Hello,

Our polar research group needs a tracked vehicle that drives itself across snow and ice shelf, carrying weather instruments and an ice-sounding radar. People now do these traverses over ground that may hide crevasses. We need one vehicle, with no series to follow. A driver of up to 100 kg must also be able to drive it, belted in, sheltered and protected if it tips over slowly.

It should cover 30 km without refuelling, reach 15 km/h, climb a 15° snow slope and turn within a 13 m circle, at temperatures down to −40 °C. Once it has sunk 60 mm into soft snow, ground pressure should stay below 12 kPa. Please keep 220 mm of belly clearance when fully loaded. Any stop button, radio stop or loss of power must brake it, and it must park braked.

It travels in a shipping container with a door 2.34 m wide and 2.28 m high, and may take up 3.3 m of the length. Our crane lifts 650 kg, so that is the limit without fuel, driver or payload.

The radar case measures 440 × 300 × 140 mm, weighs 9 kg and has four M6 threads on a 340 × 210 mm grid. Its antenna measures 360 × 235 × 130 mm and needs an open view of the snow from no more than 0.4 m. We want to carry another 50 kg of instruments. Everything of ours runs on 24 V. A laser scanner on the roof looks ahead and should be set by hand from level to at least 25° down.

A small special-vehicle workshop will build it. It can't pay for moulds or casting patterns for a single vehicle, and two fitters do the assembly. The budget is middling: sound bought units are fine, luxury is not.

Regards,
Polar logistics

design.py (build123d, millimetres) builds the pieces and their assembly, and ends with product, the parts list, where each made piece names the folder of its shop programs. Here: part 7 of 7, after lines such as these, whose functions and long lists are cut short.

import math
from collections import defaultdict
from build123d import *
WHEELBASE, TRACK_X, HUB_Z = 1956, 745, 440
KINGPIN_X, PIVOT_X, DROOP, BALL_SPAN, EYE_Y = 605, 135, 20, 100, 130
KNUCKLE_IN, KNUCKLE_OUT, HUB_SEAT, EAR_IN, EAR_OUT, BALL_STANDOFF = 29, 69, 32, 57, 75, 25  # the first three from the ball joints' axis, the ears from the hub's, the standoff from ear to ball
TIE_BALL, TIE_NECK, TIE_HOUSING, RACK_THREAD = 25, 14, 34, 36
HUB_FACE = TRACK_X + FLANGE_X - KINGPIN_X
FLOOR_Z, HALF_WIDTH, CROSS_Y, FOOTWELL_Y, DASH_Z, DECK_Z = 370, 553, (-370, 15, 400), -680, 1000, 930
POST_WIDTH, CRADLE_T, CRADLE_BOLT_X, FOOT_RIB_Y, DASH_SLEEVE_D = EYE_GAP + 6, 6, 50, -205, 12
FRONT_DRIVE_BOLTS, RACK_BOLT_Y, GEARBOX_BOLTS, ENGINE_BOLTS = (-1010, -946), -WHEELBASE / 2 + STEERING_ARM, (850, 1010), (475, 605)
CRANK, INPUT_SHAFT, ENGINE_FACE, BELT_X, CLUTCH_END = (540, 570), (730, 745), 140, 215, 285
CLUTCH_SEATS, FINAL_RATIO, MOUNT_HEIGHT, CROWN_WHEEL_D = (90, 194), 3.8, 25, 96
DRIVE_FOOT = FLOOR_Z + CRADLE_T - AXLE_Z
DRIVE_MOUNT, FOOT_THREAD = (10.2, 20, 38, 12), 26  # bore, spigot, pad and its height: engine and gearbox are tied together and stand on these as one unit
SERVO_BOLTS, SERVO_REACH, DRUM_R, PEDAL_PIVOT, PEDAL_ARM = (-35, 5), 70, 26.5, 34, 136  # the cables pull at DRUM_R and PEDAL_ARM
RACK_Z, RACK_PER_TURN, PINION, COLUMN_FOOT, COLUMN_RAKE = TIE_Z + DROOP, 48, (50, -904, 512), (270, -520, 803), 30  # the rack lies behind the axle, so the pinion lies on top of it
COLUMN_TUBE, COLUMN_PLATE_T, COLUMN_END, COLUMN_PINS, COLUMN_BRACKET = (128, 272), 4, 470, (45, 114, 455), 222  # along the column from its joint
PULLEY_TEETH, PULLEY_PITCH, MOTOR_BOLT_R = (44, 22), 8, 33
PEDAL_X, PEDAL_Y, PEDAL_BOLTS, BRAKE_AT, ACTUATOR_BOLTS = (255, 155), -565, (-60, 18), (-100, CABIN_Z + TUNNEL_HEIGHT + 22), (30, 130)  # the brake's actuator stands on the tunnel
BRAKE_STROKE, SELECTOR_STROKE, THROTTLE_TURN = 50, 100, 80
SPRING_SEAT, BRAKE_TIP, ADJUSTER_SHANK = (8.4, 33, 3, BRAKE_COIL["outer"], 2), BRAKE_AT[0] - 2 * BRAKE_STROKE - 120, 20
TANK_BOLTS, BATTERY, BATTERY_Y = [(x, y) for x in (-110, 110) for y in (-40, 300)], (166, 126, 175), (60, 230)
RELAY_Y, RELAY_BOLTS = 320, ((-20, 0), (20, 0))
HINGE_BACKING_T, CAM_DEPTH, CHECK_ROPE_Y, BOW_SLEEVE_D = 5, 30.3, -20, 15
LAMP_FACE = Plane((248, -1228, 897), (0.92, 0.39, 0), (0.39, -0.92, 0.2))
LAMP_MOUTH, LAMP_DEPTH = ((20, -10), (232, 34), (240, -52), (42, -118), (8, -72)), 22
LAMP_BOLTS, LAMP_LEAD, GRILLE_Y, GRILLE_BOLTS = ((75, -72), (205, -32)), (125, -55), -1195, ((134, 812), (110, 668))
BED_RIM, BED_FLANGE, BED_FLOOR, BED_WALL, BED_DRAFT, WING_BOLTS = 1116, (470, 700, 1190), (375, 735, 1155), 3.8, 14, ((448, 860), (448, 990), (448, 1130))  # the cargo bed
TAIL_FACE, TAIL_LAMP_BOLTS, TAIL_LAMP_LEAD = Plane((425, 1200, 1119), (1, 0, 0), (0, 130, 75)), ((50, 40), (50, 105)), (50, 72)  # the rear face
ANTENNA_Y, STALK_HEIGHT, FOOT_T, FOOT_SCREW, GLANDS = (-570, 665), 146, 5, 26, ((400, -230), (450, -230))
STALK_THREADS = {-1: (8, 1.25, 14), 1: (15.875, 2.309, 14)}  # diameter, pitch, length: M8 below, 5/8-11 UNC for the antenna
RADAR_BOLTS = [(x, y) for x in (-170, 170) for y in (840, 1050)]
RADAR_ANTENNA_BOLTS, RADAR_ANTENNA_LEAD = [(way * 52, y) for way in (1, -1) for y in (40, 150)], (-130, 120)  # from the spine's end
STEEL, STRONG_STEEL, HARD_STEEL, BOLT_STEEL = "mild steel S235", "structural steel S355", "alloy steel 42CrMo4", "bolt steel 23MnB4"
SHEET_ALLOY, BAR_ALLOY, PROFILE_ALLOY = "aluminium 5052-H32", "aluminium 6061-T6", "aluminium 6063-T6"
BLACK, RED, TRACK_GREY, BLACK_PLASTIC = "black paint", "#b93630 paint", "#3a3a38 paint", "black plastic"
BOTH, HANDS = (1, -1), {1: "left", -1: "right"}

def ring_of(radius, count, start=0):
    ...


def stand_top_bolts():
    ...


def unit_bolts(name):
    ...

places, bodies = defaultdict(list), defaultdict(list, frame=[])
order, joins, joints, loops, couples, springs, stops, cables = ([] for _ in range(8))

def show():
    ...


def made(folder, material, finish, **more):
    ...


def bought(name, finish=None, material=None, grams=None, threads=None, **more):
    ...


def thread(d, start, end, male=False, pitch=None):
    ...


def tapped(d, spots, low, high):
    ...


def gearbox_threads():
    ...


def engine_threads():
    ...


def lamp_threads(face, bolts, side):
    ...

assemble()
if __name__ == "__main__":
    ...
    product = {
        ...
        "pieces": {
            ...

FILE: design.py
            "Side rail": made("side_rail", STRONG_STEEL, BLACK),
            "Front hoop post": made("front_hoop_post", STRONG_STEEL, BLACK),
            "Rear hoop post": made("rear_hoop_post", STRONG_STEEL, BLACK),
            "Footwell post": made("footwell_post", STRONG_STEEL, BLACK),
            "Front upper rail": made("front_upper_rail", STRONG_STEEL, BLACK),
            "Rear upper rail": made("rear_upper_rail", STRONG_STEEL, BLACK),
            "Hoop tube": made("hoop_tube", STRONG_STEEL, BLACK),
            "Dash tube": made("dash_tube", STRONG_STEEL, BLACK),
            "Dash sleeve": made("dash_sleeve", STRONG_STEEL, BLACK),
            "Dash stay": made("dash_stay", STRONG_STEEL, BLACK),
            "Nose rail": made("nose_rail", STRONG_STEEL, BLACK),
            "Bed rail": made("bed_rail", STRONG_STEEL, BLACK),
            "Lamp bar": made("lamp_bar", STRONG_STEEL, BLACK),
            "Tail bar": made("tail_bar", STRONG_STEEL, BLACK),
            "Radar bracket": made("radar_bracket", STRONG_STEEL, BLACK),
            "Anchor sleeve": made("anchor_sleeve", STRONG_STEEL, BLACK),
            "Roll bar": made("roll_bar", STRONG_STEEL, BLACK),
            "Roll post": made("roll_post", STRONG_STEEL, BLACK),
            "Roll stay": made("roll_stay", STRONG_STEEL, BLACK),
            "Roll foot": made("roll_foot", STRONG_STEEL, BLACK),
            "Stay foot": made("stay_foot", STRONG_STEEL, BLACK),
            "Buckle plate": made("buckle_plate", STRONG_STEEL, BLACK),
            "Suspension post": made("suspension_post", STEEL, BLACK),
            "Damper tower": made("damper_tower", STRONG_STEEL, BLACK),
            "Front cradle": made("front_cradle", STRONG_STEEL, BLACK),
            "Rear cradle": made("rear_cradle", STRONG_STEEL, BLACK),
            "Pedal tray": made("pedal_tray", STRONG_STEEL, BLACK),
            "Toe lug": made("toe_lug", STRONG_STEEL, BLACK),
            "Toe lug right": made("toe_lug_right", STRONG_STEEL, BLACK),
            "Front bonnet bracket": made("front_bonnet_bracket", STEEL, BLACK),
            "Rear bonnet bracket": made("rear_bonnet_bracket", STEEL, BLACK),
            "Column bracket": made("column_bracket", STRONG_STEEL, BLACK),
            "Column tube": made("column_tube", STEEL, BLACK),
            "Motor plate": made("motor_plate", STRONG_STEEL, BLACK),
            "Floor": made("floor", SHEET_ALLOY, BLACK),
            "Firewall": made("firewall", SHEET_ALLOY, BLACK),
            "Bulkhead": made("bulkhead", SHEET_ALLOY, BLACK),
            "Hatch": made("hatch", SHEET_ALLOY, BLACK),
            "Dash shelf": made("dash_shelf", SHEET_ALLOY, BLACK),
            "Dash skirt": made("dash_skirt", SHEET_ALLOY, BLACK),
            "Middle dash skirt": made("middle_dash_skirt", SHEET_ALLOY, BLACK),
            "Stand": made("stand", SHEET_ALLOY, BLACK),
            "Stand end": made("stand_end", SHEET_ALLOY, BLACK),
            "Battery clamp": made("battery_clamp", SHEET_ALLOY, BLACK),
            "Tunnel": made("tunnel", SHEET_ALLOY, BLACK),
            "Front tunnel": made("front_tunnel", SHEET_ALLOY, BLACK),
            "Battery rod": bought("ROD M6x195"),
            "Skid plate": made("skid_plate", "HDPE", BLACK_PLASTIC),
            "Skid bush": made("skid_bush", BAR_ALLOY, "aluminium"),
            "Muffler": bought("silencer with spark arrester and slit 40 mm inlet", "blackened steel", "stainless steel 304", 3200),
            "Exhaust gasket": bought("two-bolt exhaust gasket 40, graphite on steel", "blackened steel", "stainless steel 304", 12),
            "Exhaust bellows": bought("braided exhaust bellows 40 x 145, weld socket and spigot", "stainless steel", "stainless steel 304", 320),
            "Exhaust clamp": bought("exhaust band clamp 43 to 47", "stainless steel", "stainless steel 304", 25),
            "Exhaust pipe": made("exhaust_pipe", "stainless steel 304", "stainless steel"),
            "Exhaust flange": made("exhaust_flange", "stainless steel 304", "stainless steel"),
            "Front heat shield": made("front_heat_shield", SHEET_ALLOY, "aluminium"),
            "Rear heat shield": made("rear_heat_shield", SHEET_ALLOY, "aluminium"),
            "Gearbox case": bought("range gearbox with park lock, rear final drive and front take-off", "aluminium", "aluminium A380", 13000, [*tapped(10, [(s * CRADLE_BOLT_X, y - WHEELBASE / 2) for y in GEARBOX_BOLTS for s in BOTH], DRIVE_FOOT, DRIVE_FOOT + FOOT_THREAD), *gearbox_threads()]),
            "Rear spool": bought("range gearbox with park lock, rear final drive and front take-off", "steel", HARD_STEEL, 3300),
            "First layshaft": bought("range gearbox with park lock, rear final drive and front take-off", "steel", HARD_STEEL, 3000),
            "Second layshaft": bought("range gearbox with park lock, rear final drive and front take-off", "steel", HARD_STEEL, 2900),
            "Gearbox take-off": bought("range gearbox with park lock, rear final drive and front take-off", "steel", HARD_STEEL, 950),
            "Gearbox input shaft": bought("range gearbox with park lock, rear final drive and front take-off", "steel", HARD_STEEL, 1950, tapped(10, [(0, 0)], CLUTCH_END - 1, CLUTCH_END - 32)),
            "Selector rod": bought("range gearbox with park lock, rear final drive and front take-off", "steel", HARD_STEEL, 150, [thread(8, (0, 0, 125), (0, 0, 140), True)]),
            "Speed sensor": bought("two-channel Hall speed and direction sensor 24 V, M12 x 1", "stainless steel", "stainless steel 303", 60, [thread(12, (0, 0, 0), (0, 0, -26), True, 1)]),
            "Propeller tube": made("propeller_tube", STRONG_STEEL, BLACK),
            "Weld yoke": bought("universal joint 22 x 62, 600 N m, with weld yoke and slip yoke for a 6 x 18 x 22 spline", BLACK, STRONG_STEEL, 440),
            "Propeller cross": bought("universal joint 22 x 62, 600 N m, with weld yoke and slip yoke for a 6 x 18 x 22 spline", "steel", HARD_STEEL, 200),
            "Slip yoke": bought("universal joint 22 x 62, 600 N m, with weld yoke and slip yoke for a 6 x 18 x 22 spline", BLACK, "steel C45", 560),
            "Engine": bought("petrol motor, 760 cc liquid-cooled twin, 40 kW, with 14 V 1000 W alternator (45 A at idle) and starter", "aluminium", "aluminium A380", 44000, engine_threads()),
            "Crankshaft": bought("petrol motor, 760 cc liquid-cooled twin, 40 kW, with 14 V 1000 W alternator (45 A at idle) and starter", "steel", HARD_STEEL, 8800, tapped(10, [(0, 0)], CLUTCH_END - 1, CLUTCH_END - 32)),
            "Tie plate": made("tie_plate", STRONG_STEEL, "zinc steel"),
            "Drive mount": bought("half of a captive rubber mount 38 x 12 with steel sleeve, M10, 1.5 kN", "black rubber", "rubber NR", 35),
            "Rubber mount": bought("rubber bobbin 34 x 25, M8 male and female", "black rubber", "rubber NR", 70, [thread(8, (0, 0, 0), (0, 0, 16)), thread(8, (0, 0, MOUNT_HEIGHT), (0, 0, MOUNT_HEIGHT + 13), True)]),
            "Rack housing": bought("steering rack and pinion set, 48 mm a turn, 72 mm between its stops", BLACK, "aluminium A380", 900, tapped(10, [(s * CRADLE_BOLT_X, 0) for s in BOTH], FLOOR_Z + CRADLE_T - RACK_Z, FLOOR_Z + CRADLE_T - RACK_Z + 22)),
            "Steering rack": bought("steering rack and pinion set, 48 mm a turn, 72 mm between its stops", "steel", HARD_STEEL, 620, [thread(12, (0, 0, s * (PIVOT_X - BALL_STANDOFF)), (0, 0, s * (PIVOT_X - BALL_STANDOFF - RACK_THREAD))) for s in BOTH]),
            "Rack pinion": bought("steering rack and pinion set, 48 mm a turn, 72 mm between its stops", "steel", HARD_STEEL, 130),
            "Front drive case": bought("front final drive, bevel gearbox 3.8:1 with an overrunning two-way roller clutch in each output", BLACK, "aluminium A380", 4000, tapped(10, [(s * CRADLE_BOLT_X, y + WHEELBASE / 2) for y in FRONT_DRIVE_BOLTS for s in BOTH], DRIVE_FOOT, DRIVE_FOOT + 22)),
            "Front spool": bought("front final drive, bevel gearbox 3.8:1 with an overrunning two-way roller clutch in each output", "steel", HARD_STEEL, 2100),
            "Front drive pinion": bought("front final drive, bevel gearbox 3.8:1 with an overrunning two-way roller clutch in each output", "steel", HARD_STEEL, 650),
            "Belt case plate": made("belt_case_plate", SHEET_ALLOY, "aluminium"),
            "Drive clutch": bought("centrifugal drive clutch of a belt CVT", "aluminium", "aluminium A380", 4200),
            "Driven clutch": bought("torque-sensing driven clutch of a belt CVT", "aluminium", "aluminium A380", 3800),
            "Drive belt": bought("CVT belt", "black rubber", "rubber CR", 450),
            "Belt cover": made("belt_cover", "PA12", BLACK_PLASTIC),
            "Cable stop": made("cable_stop", STRONG_STEEL, "zinc steel"),
            "Cable adjuster": bought("Bowden cable adjuster M8 with nylon guide bush", "zinc steel", STEEL, 14, [thread(8, (0, 0, 0), (0, 0, -ADJUSTER_SHANK), True)]),
            "Servo plate": made("servo_plate", STEEL, "zinc steel"),
            "Throttle servo case": bought("geared servo 24 V 24 W, 3 N m, with potentiometer and cable drum", BLACK, "aluminium A380", 420, tapped(6, [(0, v) for v in SERVO_BOLTS], 0, 12)),
            "Throttle drum": bought("geared servo 24 V 24 W, 3 N m, with potentiometer and cable drum", "aluminium", BAR_ALLOY, 70),
            "Airbox": bought("air filter box with hose clamp", BLACK_PLASTIC, "PP", 1300),
            "Selector bracket": made("selector_bracket", STEEL, "zinc steel"),
            "Selector actuator case": bought("lead screw actuator 24 V 25 W, 100 mm, 200 N, with potentiometer", "aluminium", BAR_ALLOY, 1000, [thread(6, (-22, 0, z), (-14, 0, z)) for z in ACTUATOR_BOLTS]),
            "Selector actuator rod": bought("lead screw actuator 24 V 25 W, 100 mm, 200 N, with potentiometer", "stainless steel", "stainless steel 304", 200, tapped(8, [(0, 0)], SELECTOR_STROKE + 50, SELECTOR_STROKE + 32)),
            "Brake actuator case": bought("ball screw actuator 12 V 70 W, 50 mm, 500 N, with CAN driver, potentiometer and a clutch that frees the rod without power", "aluminium", BAR_ALLOY, 1000, [thread(6, (-22, 0, z), (-14, 0, z)) for z in ACTUATOR_BOLTS]),
            "Brake actuator rod": bought("ball screw actuator 12 V 70 W, 50 mm, 500 N, with CAN driver, potentiometer and a clutch that frees the rod without power", "stainless steel", "stainless steel 304", 200, tapped(8, [(0, 0)], BRAKE_STROKE + 50, BRAKE_STROKE + 32)),
            "Brake spring": made("brake_spring", "stainless steel 304", "stainless steel"),
            "Spring seat": made("spring_seat", BAR_ALLOY, "aluminium"),
            "Radiator": bought("radiator with 25 mm stubs, 12 V 80 W fan and 92 C fan switch", BLACK, "aluminium 3003-H14", 3800),
            "Coolant hose end": bought("coolant hose 25 x 33", "black rubber", "rubber EPDM", 18),
            "Coolant clip": bought("worm-drive hose clip DIN 3017, 25 to 40 x 12", "stainless steel", "stainless steel 304", 22),
            "Coolant bottle": bought("coolant bottle, 1.5 L", BLACK_PLASTIC, "PP", 300),
            "Steering shaft": bought("steering shaft with universal joint", "blackened steel", "steel C45", 800),
            "Steering boot": bought("steering shaft boot for a 70 mm hole", "black rubber", "rubber EPDM", 30),
            "Joint cross": bought("steering shaft with universal joint", "steel", HARD_STEEL, 50),
            "Column fork": bought("steering shaft with universal joint", "steel", "steel C45", 250),
            "Pinion fork": bought("universal joint for a steering pinion, with 12 mm hexagons and pinch bolts", "blackened steel", "steel C45", 480),
            "Lower cross": bought("universal joint for a steering pinion, with 12 mm hexagons and pinch bolts", "steel", HARD_STEEL, 50),
            "Lower fork": bought("universal joint for a steering pinion, with 12 mm hexagons and pinch bolts", "steel", "steel C45", 270),
            "Column bearing outer ring": bought("BEARING 6004"),
            "Column bearing inner ring": bought("BEARING 6004"),
            "Encoder case": bought("multi-turn absolute hollow-shaft encoder 24 V, CAN, with shaft clamp and stator clamp", BLACK, BAR_ALLOY, 220),
            "Encoder hub": bought("multi-turn absolute hollow-shaft encoder 24 V, CAN, with shaft clamp and stator clamp", "steel", "stainless steel 303", 40),
            "Steering column": made("steering_column", "hardened shaft steel", "zinc steel"),
            "Pin 6x32": bought("hardened dowel pin ISO 8734, 6 x 32", "steel", "bearing steel 100Cr6", 7),
            "Column pulley": bought("toothed pulley HTD 8M-30, 44 teeth", "aluminium", BAR_ALLOY, 850),
            "Motor pulley": bought("toothed pulley HTD 8M-30, 22 teeth", "steel", "steel C45", 600),
            "Steering gearmotor": bought("DC motor 24 V 250 W with 50:1 planetary reducer", BLACK, BAR_ALLOY, 3900, tapped(6, ring_of(MOTOR_BOLT_R, 4, 45), COLUMN_TUBE[1], COLUMN_TUBE[1] - 14)),
            "Steering gearmotor shaft": bought("DC motor 24 V 250 W with 50:1 planetary reducer", "steel", HARD_STEEL, 300),
            "Steering belt": bought("toothed belt HTD 800-8M-30", "black rubber", "rubber CR", 135),
            "Column spacer": made("column_spacer", "stainless steel 304", "stainless steel"),
            "Belt guard": made("belt_guard", "PA12", BLACK_PLASTIC),
            "Steering wheel": bought("steering wheel 330", BLACK_PLASTIC, "PP", 1100),
            "Knuckle left": made("knuckle_left", BAR_ALLOY, BLACK),
            "Knuckle right": made("knuckle_right", BAR_ALLOY, BLACK),
            "Hub bearing outer ring": bought("sealed double-row hub bearing DAC 30 x 55 x 32", "steel", "bearing steel 100Cr6", 190),
            "Hub bearing inner ring": bought("sealed double-row hub bearing DAC 30 x 55 x 32", "steel", "bearing steel 100Cr6", 100),
            "Hub circlip": bought("circlip DIN 472 55 x 2", "blackened steel", "spring steel", 9, flexible=True),
            "Wheel circlip": bought("circlip DIN 472 47 x 1.75", "blackened steel", "spring steel", 7, flexible=True),
            "Ball joint circlip": bought("circlip DIN 471 32 x 1.5", "blackened steel", "spring steel", 4, flexible=True),
            "Hub": made("hub", "steel C45", "zinc steel"),
            "Brake disc": made("brake_disc", "stainless steel 420", "stainless steel"),
            "Brake caliper": bought("hydraulic brake caliper with pads", BLACK, "aluminium A356", 900),
            "Ball joint block": made("ball_joint_block", STRONG_STEEL, BLACK),
            "Lower wishbone tube": made("lower_wishbone_tube", STRONG_STEEL, BLACK),
            "Upper wishbone tube": made("upper_wishbone_tube", STRONG_STEEL, BLACK),
            "Wishbone eye": made("wishbone_eye", STRONG_STEEL, BLACK),
            "Damper plate": made("damper_plate", STRONG_STEEL, BLACK),
            "Damper lug": made("damper_lug", STEEL, BLACK),
            "Pivot bush": made("pivot_bush", "acetal (POM)", BLACK_PLASTIC),
            "Pivot sleeve": made("pivot_sleeve", "stainless steel 303", "stainless steel"),
            "Ball joint housing": bought("press-in ball joint, M12", "steel", "steel C45", 110),
            "Ball joint stud": bought("press-in ball joint, M12", "steel", HARD_STEEL, 90, [thread(12, (0, 0, BALL_STANDOFF + 14), (0, 0, BALL_STANDOFF + 33.4), True)]),
            "Inner joint": bought("half-shaft with two constant-velocity joints and boots", "blackened steel", HARD_STEEL, 1000),
            "Joint cage": bought("half-shaft with two constant-velocity joints and boots", "steel", HARD_STEEL, 80),
            "Half-shaft": bought("half-shaft with two constant-velocity joints and boots", "black rubber", HARD_STEEL, 1700),
            "Outer joint": bought("half-shaft with two constant-velocity joints and boots", "blackened steel", HARD_STEEL, 950, [thread(16, (0, 0, HUB_FACE - 10), (0, 0, HUB_FACE + 12), True)]),
            "Tie rod": bought("tie rod with two ball ends, M12", BLACK, "steel C45", 760),
            "Tie rod stud": bought("tie rod with two ball ends, M12", "steel", HARD_STEEL, 120, [thread(12, (0, 0, BALL_STANDOFF), (0, 0, BALL_STANDOFF + 33.4), True)]),
            "Front damper body": bought("coil-over damper with reservoir, 445 mm open, 123 mm stroke, spring 27 N/mm and 280 mm free", TRACK_GREY, BAR_ALLOY, 1200),
            "Front damper rod": bought("coil-over damper with reservoir, 445 mm open, 123 mm stroke, spring 27 N/mm and 280 mm free", "blackened steel", "steel C45", 550),
            "Front coil spring": bought("coil-over damper with reservoir, 445 mm open, 123 mm stroke, spring 27 N/mm and 280 mm free", "#c02030 paint", "spring steel", 650),
            "Rear damper body": bought("coil-over damper with reservoir, 445 mm open, 123 mm stroke, spring 43 N/mm and 280 mm free", TRACK_GREY, BAR_ALLOY, 1200),
            "Rear damper rod": bought("coil-over damper with reservoir, 445 mm open, 123 mm stroke, spring 43 N/mm and 280 mm free", "blackened steel", "steel C45", 550),
            "Rear coil spring": bought("coil-over damper with reservoir, 445 mm open, 123 mm stroke, spring 43 N/mm and 280 mm free", "#c02030 paint", "spring steel", 820),
            "Stub axle": made("stub_axle", STRONG_STEEL, BLACK),
            "Axle flange": made("axle_flange", STRONG_STEEL, BLACK),
            "Sprocket": made("sprocket", "PA12", BLACK_PLASTIC),
            "Sprocket sleeve": made("sprocket_sleeve", BAR_ALLOY, "aluminium"),
            "Side plate": made("side_plate", STRONG_STEEL, TRACK_GREY),
            "Frame web": made("frame_web", STRONG_STEEL, TRACK_GREY),
            "Arm web": made("arm_web", STRONG_STEEL, TRACK_GREY),
            "Tension bridge": made("tension_bridge", STRONG_STEEL, TRACK_GREY),
            "Frame post": made("frame_post", STRONG_STEEL, TRACK_GREY),
            "Trunnion tube": made("trunnion_tube", STRONG_STEEL, TRACK_GREY),
            "Wheel shaft": made("wheel_shaft", STRONG_STEEL, TRACK_GREY),
            "Tension shaft": made("tension_shaft", "hardened shaft steel", "zinc steel"),
            "Tension sleeve": made("tension_sleeve", STRONG_STEEL, "zinc steel"),
            "Tension spacer": made("tension_spacer", STRONG_STEEL, "zinc steel"),
            "Trunnion": made("trunnion", "steel C45", "zinc steel"),
            "Rod spacer": made("rod_spacer", "stainless steel 303", "stainless steel"),
            "End wheel": made("end_wheel", "HDPE", BLACK_PLASTIC),
            "Road wheel": made("road_wheel", "HDPE", BLACK_PLASTIC),
            "Wheel bearing outer ring": bought("sealed ball bearing 6204-2RS, 20 x 47 x 14, with grease for -40 C", "steel", "bearing steel 100Cr6", 72),
            "Wheel bearing inner ring": bought("sealed ball bearing 6204-2RS, 20 x 47 x 14, with grease for -40 C", "steel", "bearing steel 100Cr6", 34),
            "Yoke": made("yoke", BAR_ALLOY, TRACK_GREY),
            "Axle bearing outer ring": bought("sealed double-row ball bearing 3008, 40 x 68 x 21", "steel", "bearing steel 100Cr6", 185),
            "Axle bearing inner ring": bought("sealed double-row ball bearing 3008, 40 x 68 x 21", "steel", "bearing steel 100Cr6", 95),
            "Bearing spacer": made("bearing_spacer", "stainless steel 303", "stainless steel"),
            "Axle washer": made("axle_washer", "stainless steel 303", "stainless steel"),
            "Bearing cap": made("bearing_cap", BAR_ALLOY, BLACK),
            "Rod end ball": bought("rod end DIN ISO 12240-4 K 16, female M16", "steel", HARD_STEEL, 50),
            "Rod end": bought("rod end DIN ISO 12240-4 K 16, female M16", "zinc steel", "steel C45", 180, tapped(16, [(0, 0)], 56, 26)),
            "Front rod stop": made("front_rod_stop", "acetal (POM)", BLACK_PLASTIC),
            "Rear rod stop": made("rear_rod_stop", "acetal (POM)", BLACK_PLASTIC),
            "Large washer M10": bought("large washer ISO 7093 M10", "blackened steel", STEEL),
            "Large washer M8": bought("large washer ISO 7093 M8", "blackened steel", STEEL),
            "Large washer M5": bought("large washer ISO 7093 M5", "blackened steel", STEEL),
            "Threaded rod": bought("ROD M16x320"),
            "Rod spring": made("rod_spring", "stainless steel 304", "stainless steel"),
            "Track belt": bought("endless corded rubber track belt, 300 mm wide, 36 drive lugs", "black rubber", "rubber NR", 14000),
            "Clinch nut M6": bought("CLINCH M6"),
            "Brake pedal box": bought("brake pedal box with dual-circuit tandem master cylinder, cable stop and return spring", "aluminium", "aluminium A356", 900, tapped(6, [(0, y) for y in PEDAL_BOLTS], 0, 12)),
            "Brake pedal": bought("brake pedal box with dual-circuit tandem master cylinder, cable stop and return spring", BLACK, "aluminium A356", 220),
            "Throttle pedal box": bought("throttle pedal box with its own cable, a cable stop and a return spring", "aluminium", "aluminium A356", 420, tapped(6, [(0, y) for y in PEDAL_BOLTS], 0, 12)),
            "Throttle pedal": bought("throttle pedal box with its own cable, a cable stop and a return spring", BLACK, "aluminium A356", 220),
            "Fuel tank": bought("fuel tank 26 L with 12 V pump and rollover vent valve, empty", "white plastic", "HDPE", 3000, tapped(6, TANK_BOLTS, 0, 14)),
            "Filler hose": bought("fuel filler hose 50 mm, 90 degree elbow", "black rubber", "rubber NBR", 300),
            "Hose clip": bought("worm-drive hose clip DIN 3017, 50 to 70 x 12", "stainless steel", "stainless steel 304", 30),
            "Filler neck": bought("45 degree filler neck 50 mm with flange, gasket and cap", BLACK, BAR_ALLOY, 260),
            "Battery": bought("sealed lead-acid battery 12 V 30 Ah", "dark grey plastic", "ABS", 9500),
            "Terminal fuse": bought("covered battery post clamp with two 125 A fuses", "red plastic", "brass C360", 90),
            "Starter relay": bought("sealed starter relay 12 V 150 A", BLACK_PLASTIC, "PA6", 200, tapped(6, RELAY_BOLTS, 0, 12)),
            "Seat": bought("bucket seat", BLACK_PLASTIC, "PP", 5500, tapped(8, stand_top_bolts(), 0, 18)),
            "Seat belt": bought("three-point seat belt with inertia reel, tongue and anchor plate", BLACK_PLASTIC, STEEL, 950),
            "Belt buckle": bought("seat belt buckle on a 300 mm stalk", BLACK_PLASTIC, STEEL, 280),
            "Instrument box": made("instrument_box", SHEET_ALLOY, "aluminium"),
            "Box lid": made("box_lid", SHEET_ALLOY, "aluminium"),
            "Large grommet": bought("grommet for a 70 mm hole", "black rubber", "rubber EPDM", 12),
            "Harness seal": bought("membrane grommet for a 70 mm hole", "black rubber", "rubber EPDM", 20),
            "Hatch seal": bought("self-adhesive silicone foam strip, 3 mm, 0.65 m", "black rubber", "foam", 15),
            "Small grommet": bought("grommet for a 30 mm hole", "black rubber", "rubber EPDM", 5),
            "Stand grommet": bought("membrane grommet for a 56 mm hole", "black rubber", "rubber NBR", 10),
            "Standoff M3x8": bought("STANDOFF M3x8"),
            "Stop board": made("stop_board", "FR4", "green plastic"),
            "Computer": bought("fanless computer 24 V 40 W", "dark grey paint", BAR_ALLOY, 2000, tapped(4, unit_bolts("Computer"), 0, 10)),
            "Controller": bought("real-time controller with inertial unit and CAN, 24 V 8 W", "dark grey paint", BAR_ALLOY, 450, tapped(4, unit_bolts("Controller"), 0, 10)),
            "Satellite receiver": bought("dual-antenna GNSS receiver 24 V 5 W", "dark grey paint", BAR_ALLOY, 450, tapped(4, unit_bolts("Satellite receiver"), 0, 10)),
            "Modem": bought("satellite modem 24 V 8 W", "dark grey paint", BAR_ALLOY, 400, tapped(4, unit_bolts("Modem"), 0, 10)),
            "Converter": bought("DC converter 12 V to 24 V 600 W", "dark grey paint", BAR_ALLOY, 900, tapped(4, unit_bolts("Converter"), 0, 10)),
            "Instrument converter": bought("DC converter 12 V to 24 V 300 W, input from 8 V", "dark grey paint", BAR_ALLOY, 550, tapped(4, unit_bolts("Instrument converter"), 0, 10)),
            "Motor driver": bought("three-channel DC motor driver 24 V, 25 A peak, CAN", "dark grey paint", BAR_ALLOY, 500, tapped(4, unit_bolts("Motor driver"), 0, 10)),
            "Fuse box": bought("sealed fuse box with 150 A isolator, 120 A main relay, lamp and fan relays, two bolted and ten blade fuses", "dark grey plastic", "PBT-GF30 V0", 1100, tapped(4, unit_bolts("Fuse box"), 0, 10)),
            "Fuse strip": bought("sealed fuse strip 24 V with six blade fuses of 3 to 7.5 A", "dark grey paint", BAR_ALLOY, 150, tapped(4, unit_bolts("Fuse strip"), 0, 10)),
            "Contactor": bought("sealed DC contactor, 12 V coil, 24 V 50 A", "dark grey paint", BAR_ALLOY, 300, tapped(4, unit_bolts("Contactor"), 0, 10)),
            "Heater": bought("PTC heater 24 V 40 W with thermostat and thermal fuse", "dark grey paint", BAR_ALLOY, 150, tapped(4, unit_bolts("Heater"), 0, 10)),
            "Side wall left": made("side_wall_left", SHEET_ALLOY, RED),
            "Side wall right": made("side_wall_right", SHEET_ALLOY, RED),
            "Front wall": made("front_wall", SHEET_ALLOY, RED),
            "Rear wall": made("rear_wall", SHEET_ALLOY, RED),
            "Roof": made("roof", SHEET_ALLOY, RED),
            "Door skin": made("door_skin", SHEET_ALLOY, RED),
            "Door jamb": made("door_jamb", SHEET_ALLOY, RED),
            "Door seal": bought("self-adhesive edge seal with a lip, for a 4 mm gap, 3.9 m", "black rubber", "rubber EPDM", 45),
            "Front cab post": made("front_cab_post", PROFILE_ALLOY, RED),
            "Rear cab post": made("rear_cab_post", PROFILE_ALLOY, RED),
            "Latch post": made("latch_post", PROFILE_ALLOY, RED),
            "Roof bow": made("roof_bow", PROFILE_ALLOY, RED),
            "Rack bow": made("rack_bow", PROFILE_ALLOY, RED),
            "Bow sleeve": made("bow_sleeve", BAR_ALLOY, RED),
            "Hinge stile": made("hinge_stile", PROFILE_ALLOY, RED),
            "Door rail": made("door_rail", PROFILE_ALLOY, RED),
            "Latch stile": made("latch_stile", PROFILE_ALLOY, RED),
            "Door sill": made("door_sill", PROFILE_ALLOY, RED),
            "Lower stile": made("lower_stile", PROFILE_ALLOY, RED),
            "Windscreen": made("windscreen", "PC", "clear"),
            "Kick panel": made("kick_panel", "ABS", "#2c2e34 plastic"),
            "Stop button": bought("emergency stop button 22 mm, two NC contacts, IP67", "red plastic", "PA6", 60, [thread(22, (0, 0, 0), (0, 0, -14), True, 1)]),
            "Reset button": bought("push button 22 mm, one NO contact, IP67", "blue plastic", "PA6", 40, [thread(22, (0, 0, 0), (0, 0, -14), True, 1)]),
            "Key switch": bought("key switch 22 mm, two poles, off, run and sprung start, 12 V 10 A", "chrome", "zinc", 80, [thread(22, (0, 0, 0), (0, 0, -14), True, 1)]),
            "Rotary switch": bought("three-position rotary switch 22 mm, 12 V 10 A", BLACK_PLASTIC, "PA6", 45, [thread(22, (0, 0, 0), (0, 0, -14), True, 1)]),
            "Stop button nut": bought("lock nut M22 x 1", BLACK_PLASTIC, "PA6", 3, [thread(22, (0, 0, 0), (0, 0, 5), pitch=1)]),
            "Handle rose": bought("lever handle with quarter-turn spindle and detent", "chrome", "zinc", 90, [thread(20, (0, 0, 0), (0, 0, -18), True, 1.5)]),
            "Handle lever": bought("lever handle with quarter-turn spindle and detent", "chrome", "zinc", 210, tapped(5, [(0, 0)], 0.3 - CAM_DEPTH, -16)),
            "Nut M20": bought("lock nut M20 x 1.5", "chrome", "brass C360", 8, [thread(20, (0, 0, 0), (0, 0, 5), pitch=1.5)]),
            "Latch cam": made("latch_cam", "stainless steel 304", "stainless steel"),
            "Hinge leaf": bought("torque hinge 68 x 94, 3 N m, with stop at 90 degrees", RED, "stainless steel 304", 110),
            "Hinge pin leaf": bought("torque hinge 68 x 94, 3 N m, with stop at 90 degrees", RED, "stainless steel 304", 90),
            "Door backing plate": made("door_backing_plate", "stainless steel 304", "stainless steel"),
            "Wall backing plate": made("wall_backing_plate", "stainless steel 304", "stainless steel"),
            "Fascia": made("fascia", "PA12", BLACK_PLASTIC),
            "Bumper": made("bumper", "PA12", BLACK_PLASTIC),
            "Grille": made("grille", SHEET_ALLOY, BLACK),
            "Lamp pod left": made("lamp_pod_left", "PA12", BLACK_PLASTIC),
            "Lamp pod right": made("lamp_pod_right", "PA12", BLACK_PLASTIC),
            "Wing left": made("wing_left", "PA12", BLACK_PLASTIC),
            "Wing right": made("wing_right", "PA12", BLACK_PLASTIC),
            "Front flare left": made("front_flare_left", "PA12", BLACK_PLASTIC),
            "Front flare right": made("front_flare_right", "PA12", BLACK_PLASTIC),
            "Rear flare left": made("rear_flare_left", "PA12", BLACK_PLASTIC),
            "Rear flare right": made("rear_flare_right", "PA12", BLACK_PLASTIC),
            "Rear wing left": made("rear_wing_left", "PA12", BLACK_PLASTIC),
            "Rear wing right": made("rear_wing_right", "PA12", BLACK_PLASTIC),
            "Headlamp left": bought("headlamp 12 V 55 W, left", "#b4c0d8 plastic", "PC", 450, lamp_threads(LAMP_FACE.offset(-LAMP_DEPTH), LAMP_BOLTS, 1)),
            "Tail lamp left": bought("LED tail lamp 12 V 3 W, left", "#c8202c plastic", "PC", 160, lamp_threads(TAIL_FACE, TAIL_LAMP_BOLTS, 1)),
            "Side panel left": made("side_panel_left", "HDPE", BLACK_PLASTIC),
            "Headlamp right": bought("headlamp 12 V 55 W, right", "#b4c0d8 plastic", "PC", 450, lamp_threads(LAMP_FACE.offset(-LAMP_DEPTH), LAMP_BOLTS, -1)),
            "Tail lamp right": bought("LED tail lamp 12 V 3 W, right", "#c8202c plastic", "PC", 160, lamp_threads(TAIL_FACE, TAIL_LAMP_BOLTS, -1)),
            "Side panel right": made("side_panel_right", "HDPE", BLACK_PLASTIC),
            "Reflector": bought("round reflector, 32 mm, with M5 stud", "#c8ccd8 plastic", "PC", 8, [thread(5, (0, 0, 0), (0, 0, -14), True)]),
            "Panel spacer": made("panel_spacer", BAR_ALLOY, "aluminium"),
            "Bonnet": made("bonnet", "HDPE", BLACK_PLASTIC),
            "Bed": made("bed", "HDPE", BLACK_PLASTIC),
            "Ice radar": bought("ice-sounding radar in its case, 24 V 30 W", "dark grey plastic", "PP", 9000, tapped(6, RADAR_BOLTS, 0, 14)),
            "Radar antenna": bought("shielded transmit and receive antenna for an ice radar, 400 MHz", BLACK_PLASTIC, "HDPE", 5000, tapped(6, RADAR_ANTENNA_BOLTS, 0, -14)),
            "Payload socket": bought("sealed two-pole panel socket 24 V 10 A, M20 x 1.5, with cap", BLACK_PLASTIC, "PA6", 25, [thread(20, (0, 0, 0), (0, 0, -14), True, 1.5)]),
            "Centre rail": made("centre_rail", PROFILE_ALLOY, "aluminium"),
            "Camera rail": made("camera_rail", PROFILE_ALLOY, "aluminium"),
            "Rack bar": made("rack_bar", PROFILE_ALLOY, "aluminium"),
            "Rack post": made("rack_post", PROFILE_ALLOY, "aluminium"),
            "Dash post": made("dash_post", PROFILE_ALLOY, "aluminium"),
            "Cab pillar": made("cab_pillar", PROFILE_ALLOY, "aluminium"),
            "Wave washer": bought("DIN137 M8"),
            "Slot nut M6": bought("slot nut M6 for an 8 mm slot", "zinc steel", STEEL, 11, [thread(6, (0, 0, 2), (0, 0, -6.5))]),
            "Slot nut M8": bought("slot nut M8 for an 8 mm slot", "zinc steel", STEEL, 11, [thread(8, (0, 0, 0), (0, 0, -6.5))]),
            "Corner bracket": bought("corner bracket 40 for slotted profile", "aluminium", "aluminium A380", 30),
            "End cap": bought("end cap 40 x 40 for slotted profile", BLACK_PLASTIC, "PA6", 6),
            "Antenna stalk": made("antenna_stalk", BAR_ALLOY, "aluminium", threads=[thread(d, (0, 0, z), (0, 0, z + way * (length + math.ceil(1.5 * pitch))), True, pitch) for z, (way, (d, pitch, length)) in zip((0, STALK_HEIGHT), STALK_THREADS.items())]),
            "Antenna foot": made("antenna_foot", SHEET_ALLOY, "aluminium"),
            "Antenna": bought("GNSS antenna, 5/8-11 mount, TNC", "white plastic", "ASA", 480, [thread(15.875, (0, 0, 0), (0, 0, 21), pitch=2.309)]),
            "Link antenna": bought("Iridium patch antenna, 80 x 18, M20 through-hole mount with gasket, TNC", "white plastic", "ASA", 160, [thread(20, (0, 0, 0), (0, 0, -14), True, 1.5)]),
            "Camera": bought("sealed camera 24 V 4 W", BLACK, BAR_ALLOY, 380),
            "Radio shelf": made("radio_shelf", SHEET_ALLOY, "aluminium"),
            "Radio": bought("data and stop radio 24 V 5 W with whip", "#ddd5d2 plastic", "ASA", 250, tapped(6, [(0, 0)], 0, 14)),
            "Whip": bought("data and stop radio 24 V 5 W with whip", BLACK_PLASTIC, "PVC", 40),
            "Weather sensor": bought("air temperature, pressure and humidity sensor 24 V 1 W", "#e2dce6 plastic", "ASA", 200, tapped(6, [(0, 0)], 0, 14)),
            "Scanner stand": made("scanner_stand", SHEET_ALLOY, "aluminium"),
            "Scanner base": made("scanner_base", SHEET_ALLOY, "aluminium"),
            "Scanner cradle": made("scanner_cradle", SHEET_ALLOY, "aluminium"),
            "Clamp plate": made("clamp_plate", SHEET_ALLOY, "aluminium"),
            "Scanner housing": bought("outdoor laser scanner LMS151, 24 V 60 W with heating, M12 plugs", "#d4d4cc paint", "aluminium A380", 850, [thread(6, (s * 35, 62, 12), (s * 35, 48, 12)) for s in BOTH]),
            "Scanner hood": bought("outdoor laser scanner LMS151, 24 V 60 W with heating, M12 plugs", BLACK_PLASTIC, "PC", 250),
            "Cable gland": bought("cable gland M20 x 1.5 with an insert for four cables", BLACK_PLASTIC, "PA6", 12, [thread(20, (0, 0, 0), (0, 0, -10), True, 1.5)]),
            "Tapping screw 4.8x13": bought("TAPPING 4.8x13", "blackened steel"),
            "Flange bolt M10x20": bought("flange bolt DIN 6921 M10x20 with thread lock", "blackened steel", BOLT_STEEL, threads=[thread(10, (0, 0, 0), (0, 0, -20), True)]),
            "Flange bolt M8x16": bought("flange bolt DIN 6921 M8x16 with thread lock", "blackened steel", BOLT_STEEL, threads=[thread(8, (0, 0, 0), (0, 0, -16), True)]),
            "Cap screw M6x16": bought("ISO4762 M6x16"),
            "Cap screw M6x20": bought("ISO4762 M6x20"),
            "Flange bolt M10x25": bought("flange bolt DIN 6921 M10x25 with thread lock", "blackened steel", BOLT_STEEL, threads=[thread(10, (0, 0, 0), (0, 0, -25), True)]),
            "Button screw M5x10": bought("ISO7380 M5x10", "blackened steel"),
            "Lock nut M8": bought("ISO7040 M8"),
            "Button screw M6x12": bought("ISO7380 M6x12"),
            "Button screw M6x10": bought("ISO7380 M6x10"),
            "Bolt M10x35": bought("ISO4017 M10x35"),
            "Flange bolt M8x25": bought("flange bolt DIN 6921 M8x25 with thread lock", "blackened steel", BOLT_STEEL, threads=[thread(8, (0, 0, 0), (0, 0, -25), True)]),
            "Lock nut M12": bought("ISO7040 M12"),
            "Flange nut M16": bought("flange lock nut DIN 6927 M16", "zinc steel", BOLT_STEEL, threads=tapped(16, [(0, 0)], 0, 16)),
            "Lock nut M10": bought("ISO7040 M10"),
            "Bolt M10x70": bought("ISO4017 M10x70"),
            "Bolt M10x55": bought("ISO4017 M10x55"),
            "Bolt M10x50": bought("ISO4017 M10x50"),
            "Tapping screw 4.8x16": bought("TAPPING 4.8x16", "blackened steel"),
            "Bolt M6x45": bought("ISO4017 M6x45"),
            "Lock nut M6": bought("ISO7040 M6"),
            "Cap screw M3x8": bought("ISO4762 M3x8"),
            "Button screw M4x10": bought("ISO7380 M4x10"),
            "Button screw M5x12": bought("ISO7380 M5x12", "blackened steel"),
            "Lock nut M5": bought("ISO7040 M5"),
            "Cap screw M6x14": bought("ISO4762 M6x14"),
            "Flange bolt M8x45": bought("flange bolt DIN 6921 M8x45 with thread lock", "blackened steel", BOLT_STEEL, threads=[thread(8, (0, 0, 0), (0, 0, -45), True)]),
            "Cap screw M8x30": bought("ISO4762 M8x30"),
            "Cap screw M5x16": bought("ISO4762 M5x16"),
            "Tapping screw 4.8x25": bought("TAPPING 4.8x25", "blackened steel"),
            "Button screw M5x16": bought("ISO7380 M5x16", "blackened steel"),
            "Flange bolt M8x65": bought("flange bolt DIN 6921 M8x65 with thread lock", "blackened steel", BOLT_STEEL, threads=[thread(8, (0, 0, 0), (0, 0, -65), True)]),
            "Bolt M10x130": bought("ISO4017 M10x130"),
            "Nut M10": bought("ISO4032 M10"),
            "Thin nut M16": bought("ISO4035 M16"),
            "Cap screw M16x130": bought("ISO4762 M16x130"),
            "Flange bolt M12x25": bought("flange bolt DIN 6921 M12x25 with thread lock", "zinc steel", BOLT_STEEL, threads=[thread(12, (0, 0, 0), (0, 0, -25), True)]),
            "Bolt M16x65": bought("ISO4017 M16x65"),
        },
        # Screws in tapped holes are set in thread lock, and the roof's screws in sealant.
        "bodies": bodies, "joins": joins, "joints": joints, "loops": loops, "couples": couples, "springs": springs, "stops": stops, "order": order,
        # 12 V: the alternator (70 A, 45 A at idle) charges both batteries by a 16 mm2 lead to the starter relay's unswitched stud, and the engine's earth cable is its return.
        #   The batteries, each behind 125 A post fuses, feed the starter through its relay, and through the fuse box (150 A isolator) the lamps (10 A), the fan (7 A),
        #   the stop board (7.5 A), the brake actuator (6 A), the instrument converter (28 A with 4 A at the payload socket) and the drives' converter (55 A): 114 A at the peak, which the batteries give, and 38 A on average with lamps and fan on and the payload socket unused.
        #   The key's second pole holds the fuse box's main relay, so that nothing draws with the key off; the dash's lamp switch works its lamp relay, and the radiator's thermal switch its fan relay.
        # 24 V instruments: their own converter (12.5 A for a load of 8.4 A) feeds the fuse strip, and that the computer, the controller, the heater, the radar and, behind 5 A, the payload socket; scanner, camera, receiver and modem hang on the computer,
        #   the disc antennas on the receiver, the radio and the link antenna on the modem, and the weather sensor, the column encoder, the engine's and the gearbox's speed sensors and the gear and mode switches on the controller.
        #   The radar sends its traces to the computer, takes the receiver's time pulse, and drives its antenna by a twin coaxial lead.
        # 24 V drives: the converter (25 A for a peak of 22 A) feeds the motor driver through the contactor (50 A); its three leads reach the steering motor (20 A peak),
        #   the selector actuator (1 A) and the throttle servo (1 A), each with its potentiometer's cores. The controller commands it and the brake actuator over CAN.
        #   With the switch on "hand" the throttle servo stays shut, the steering motor only follows the wheel, and the gear switch works the selector.
        # Stop loop: the three buttons, the key, the radio stop and the controller's watchdog hold the stop board's relays, which stay out until the reset button or a radio command through the controller sets them.
        #   Their working contacts feed the ignition, the contactor and the brake actuator's clutch, so that a stop, a blown fuse or a broken lead cuts the drives and lets the spring put the brake on.
        # Brakes: the pedal works a front and a rear circuit, either of which stops the vehicle; parked, the selector also sets the gearbox's pawl.
        # Start: the key, or the controller in neutral, passes the ignition's feed to the starter relay's coil (3 A).
        "cables": cables,
        # drive: 55 N m (62 at peak) x 2.1 (belt) x 20.3 (gears) at 75 %, and 4500 rpm with the belt shifted to 0.8; steering: 0.5 N m x 50 x 2 at 80 % on a pinion of 7.6 mm radius; its peak is the motor's own, and the controller's current cap keeps the rack below 7 kN
        "drives": [
            {"joint": "drive", "by": ["Engine-1", "Crankshaft-1"], "rated": 1750, "peak": 1970, "speed": 1680, "brake": True},
            {"joint": "steering", "by": ["Steering gearmotor-1", "Steering gearmotor shaft-1"], "rated": 5000, "peak": 10000, "speed": 21},
            {"joint": "brake", "by": ["Brake actuator case-1", "Brake actuator rod-1"], "rated": 500, "peak": 600, "speed": 50},
            {"joint": "gear selector", "by": ["Selector actuator case-1", "Selector actuator rod-1"], "rated": 200, "peak": 300, "speed": 25, "brake": True},
            {"joint": "throttle", "by": ["Throttle servo case-1", "Throttle drum-1"], "rated": 3, "peak": 5, "speed": 270},
        ],
        "tools": [{"on": "Bed-1", "at": (0, WHEELBASE / 2, DECK_Z + BED_WALL), "payload_kg": 50}],
        "rolls": {"along": (0, -1, 0), "wheels": [["rear left outer rear road wheel", "Road wheel-11"]], "driven_by": "rear left outer rear road wheel"},  # all four sprockets drive, and the wheels roll on the belts
        "carries": [{"on": ["Seat-1"], "newtons": 1000}, {"on": ["Bed-1"], "newtons": 500}],
        "spec": {"grams": 585000, "volts": 24, "hot": {"Heater-1": 40}},
        "show": show(),
    }
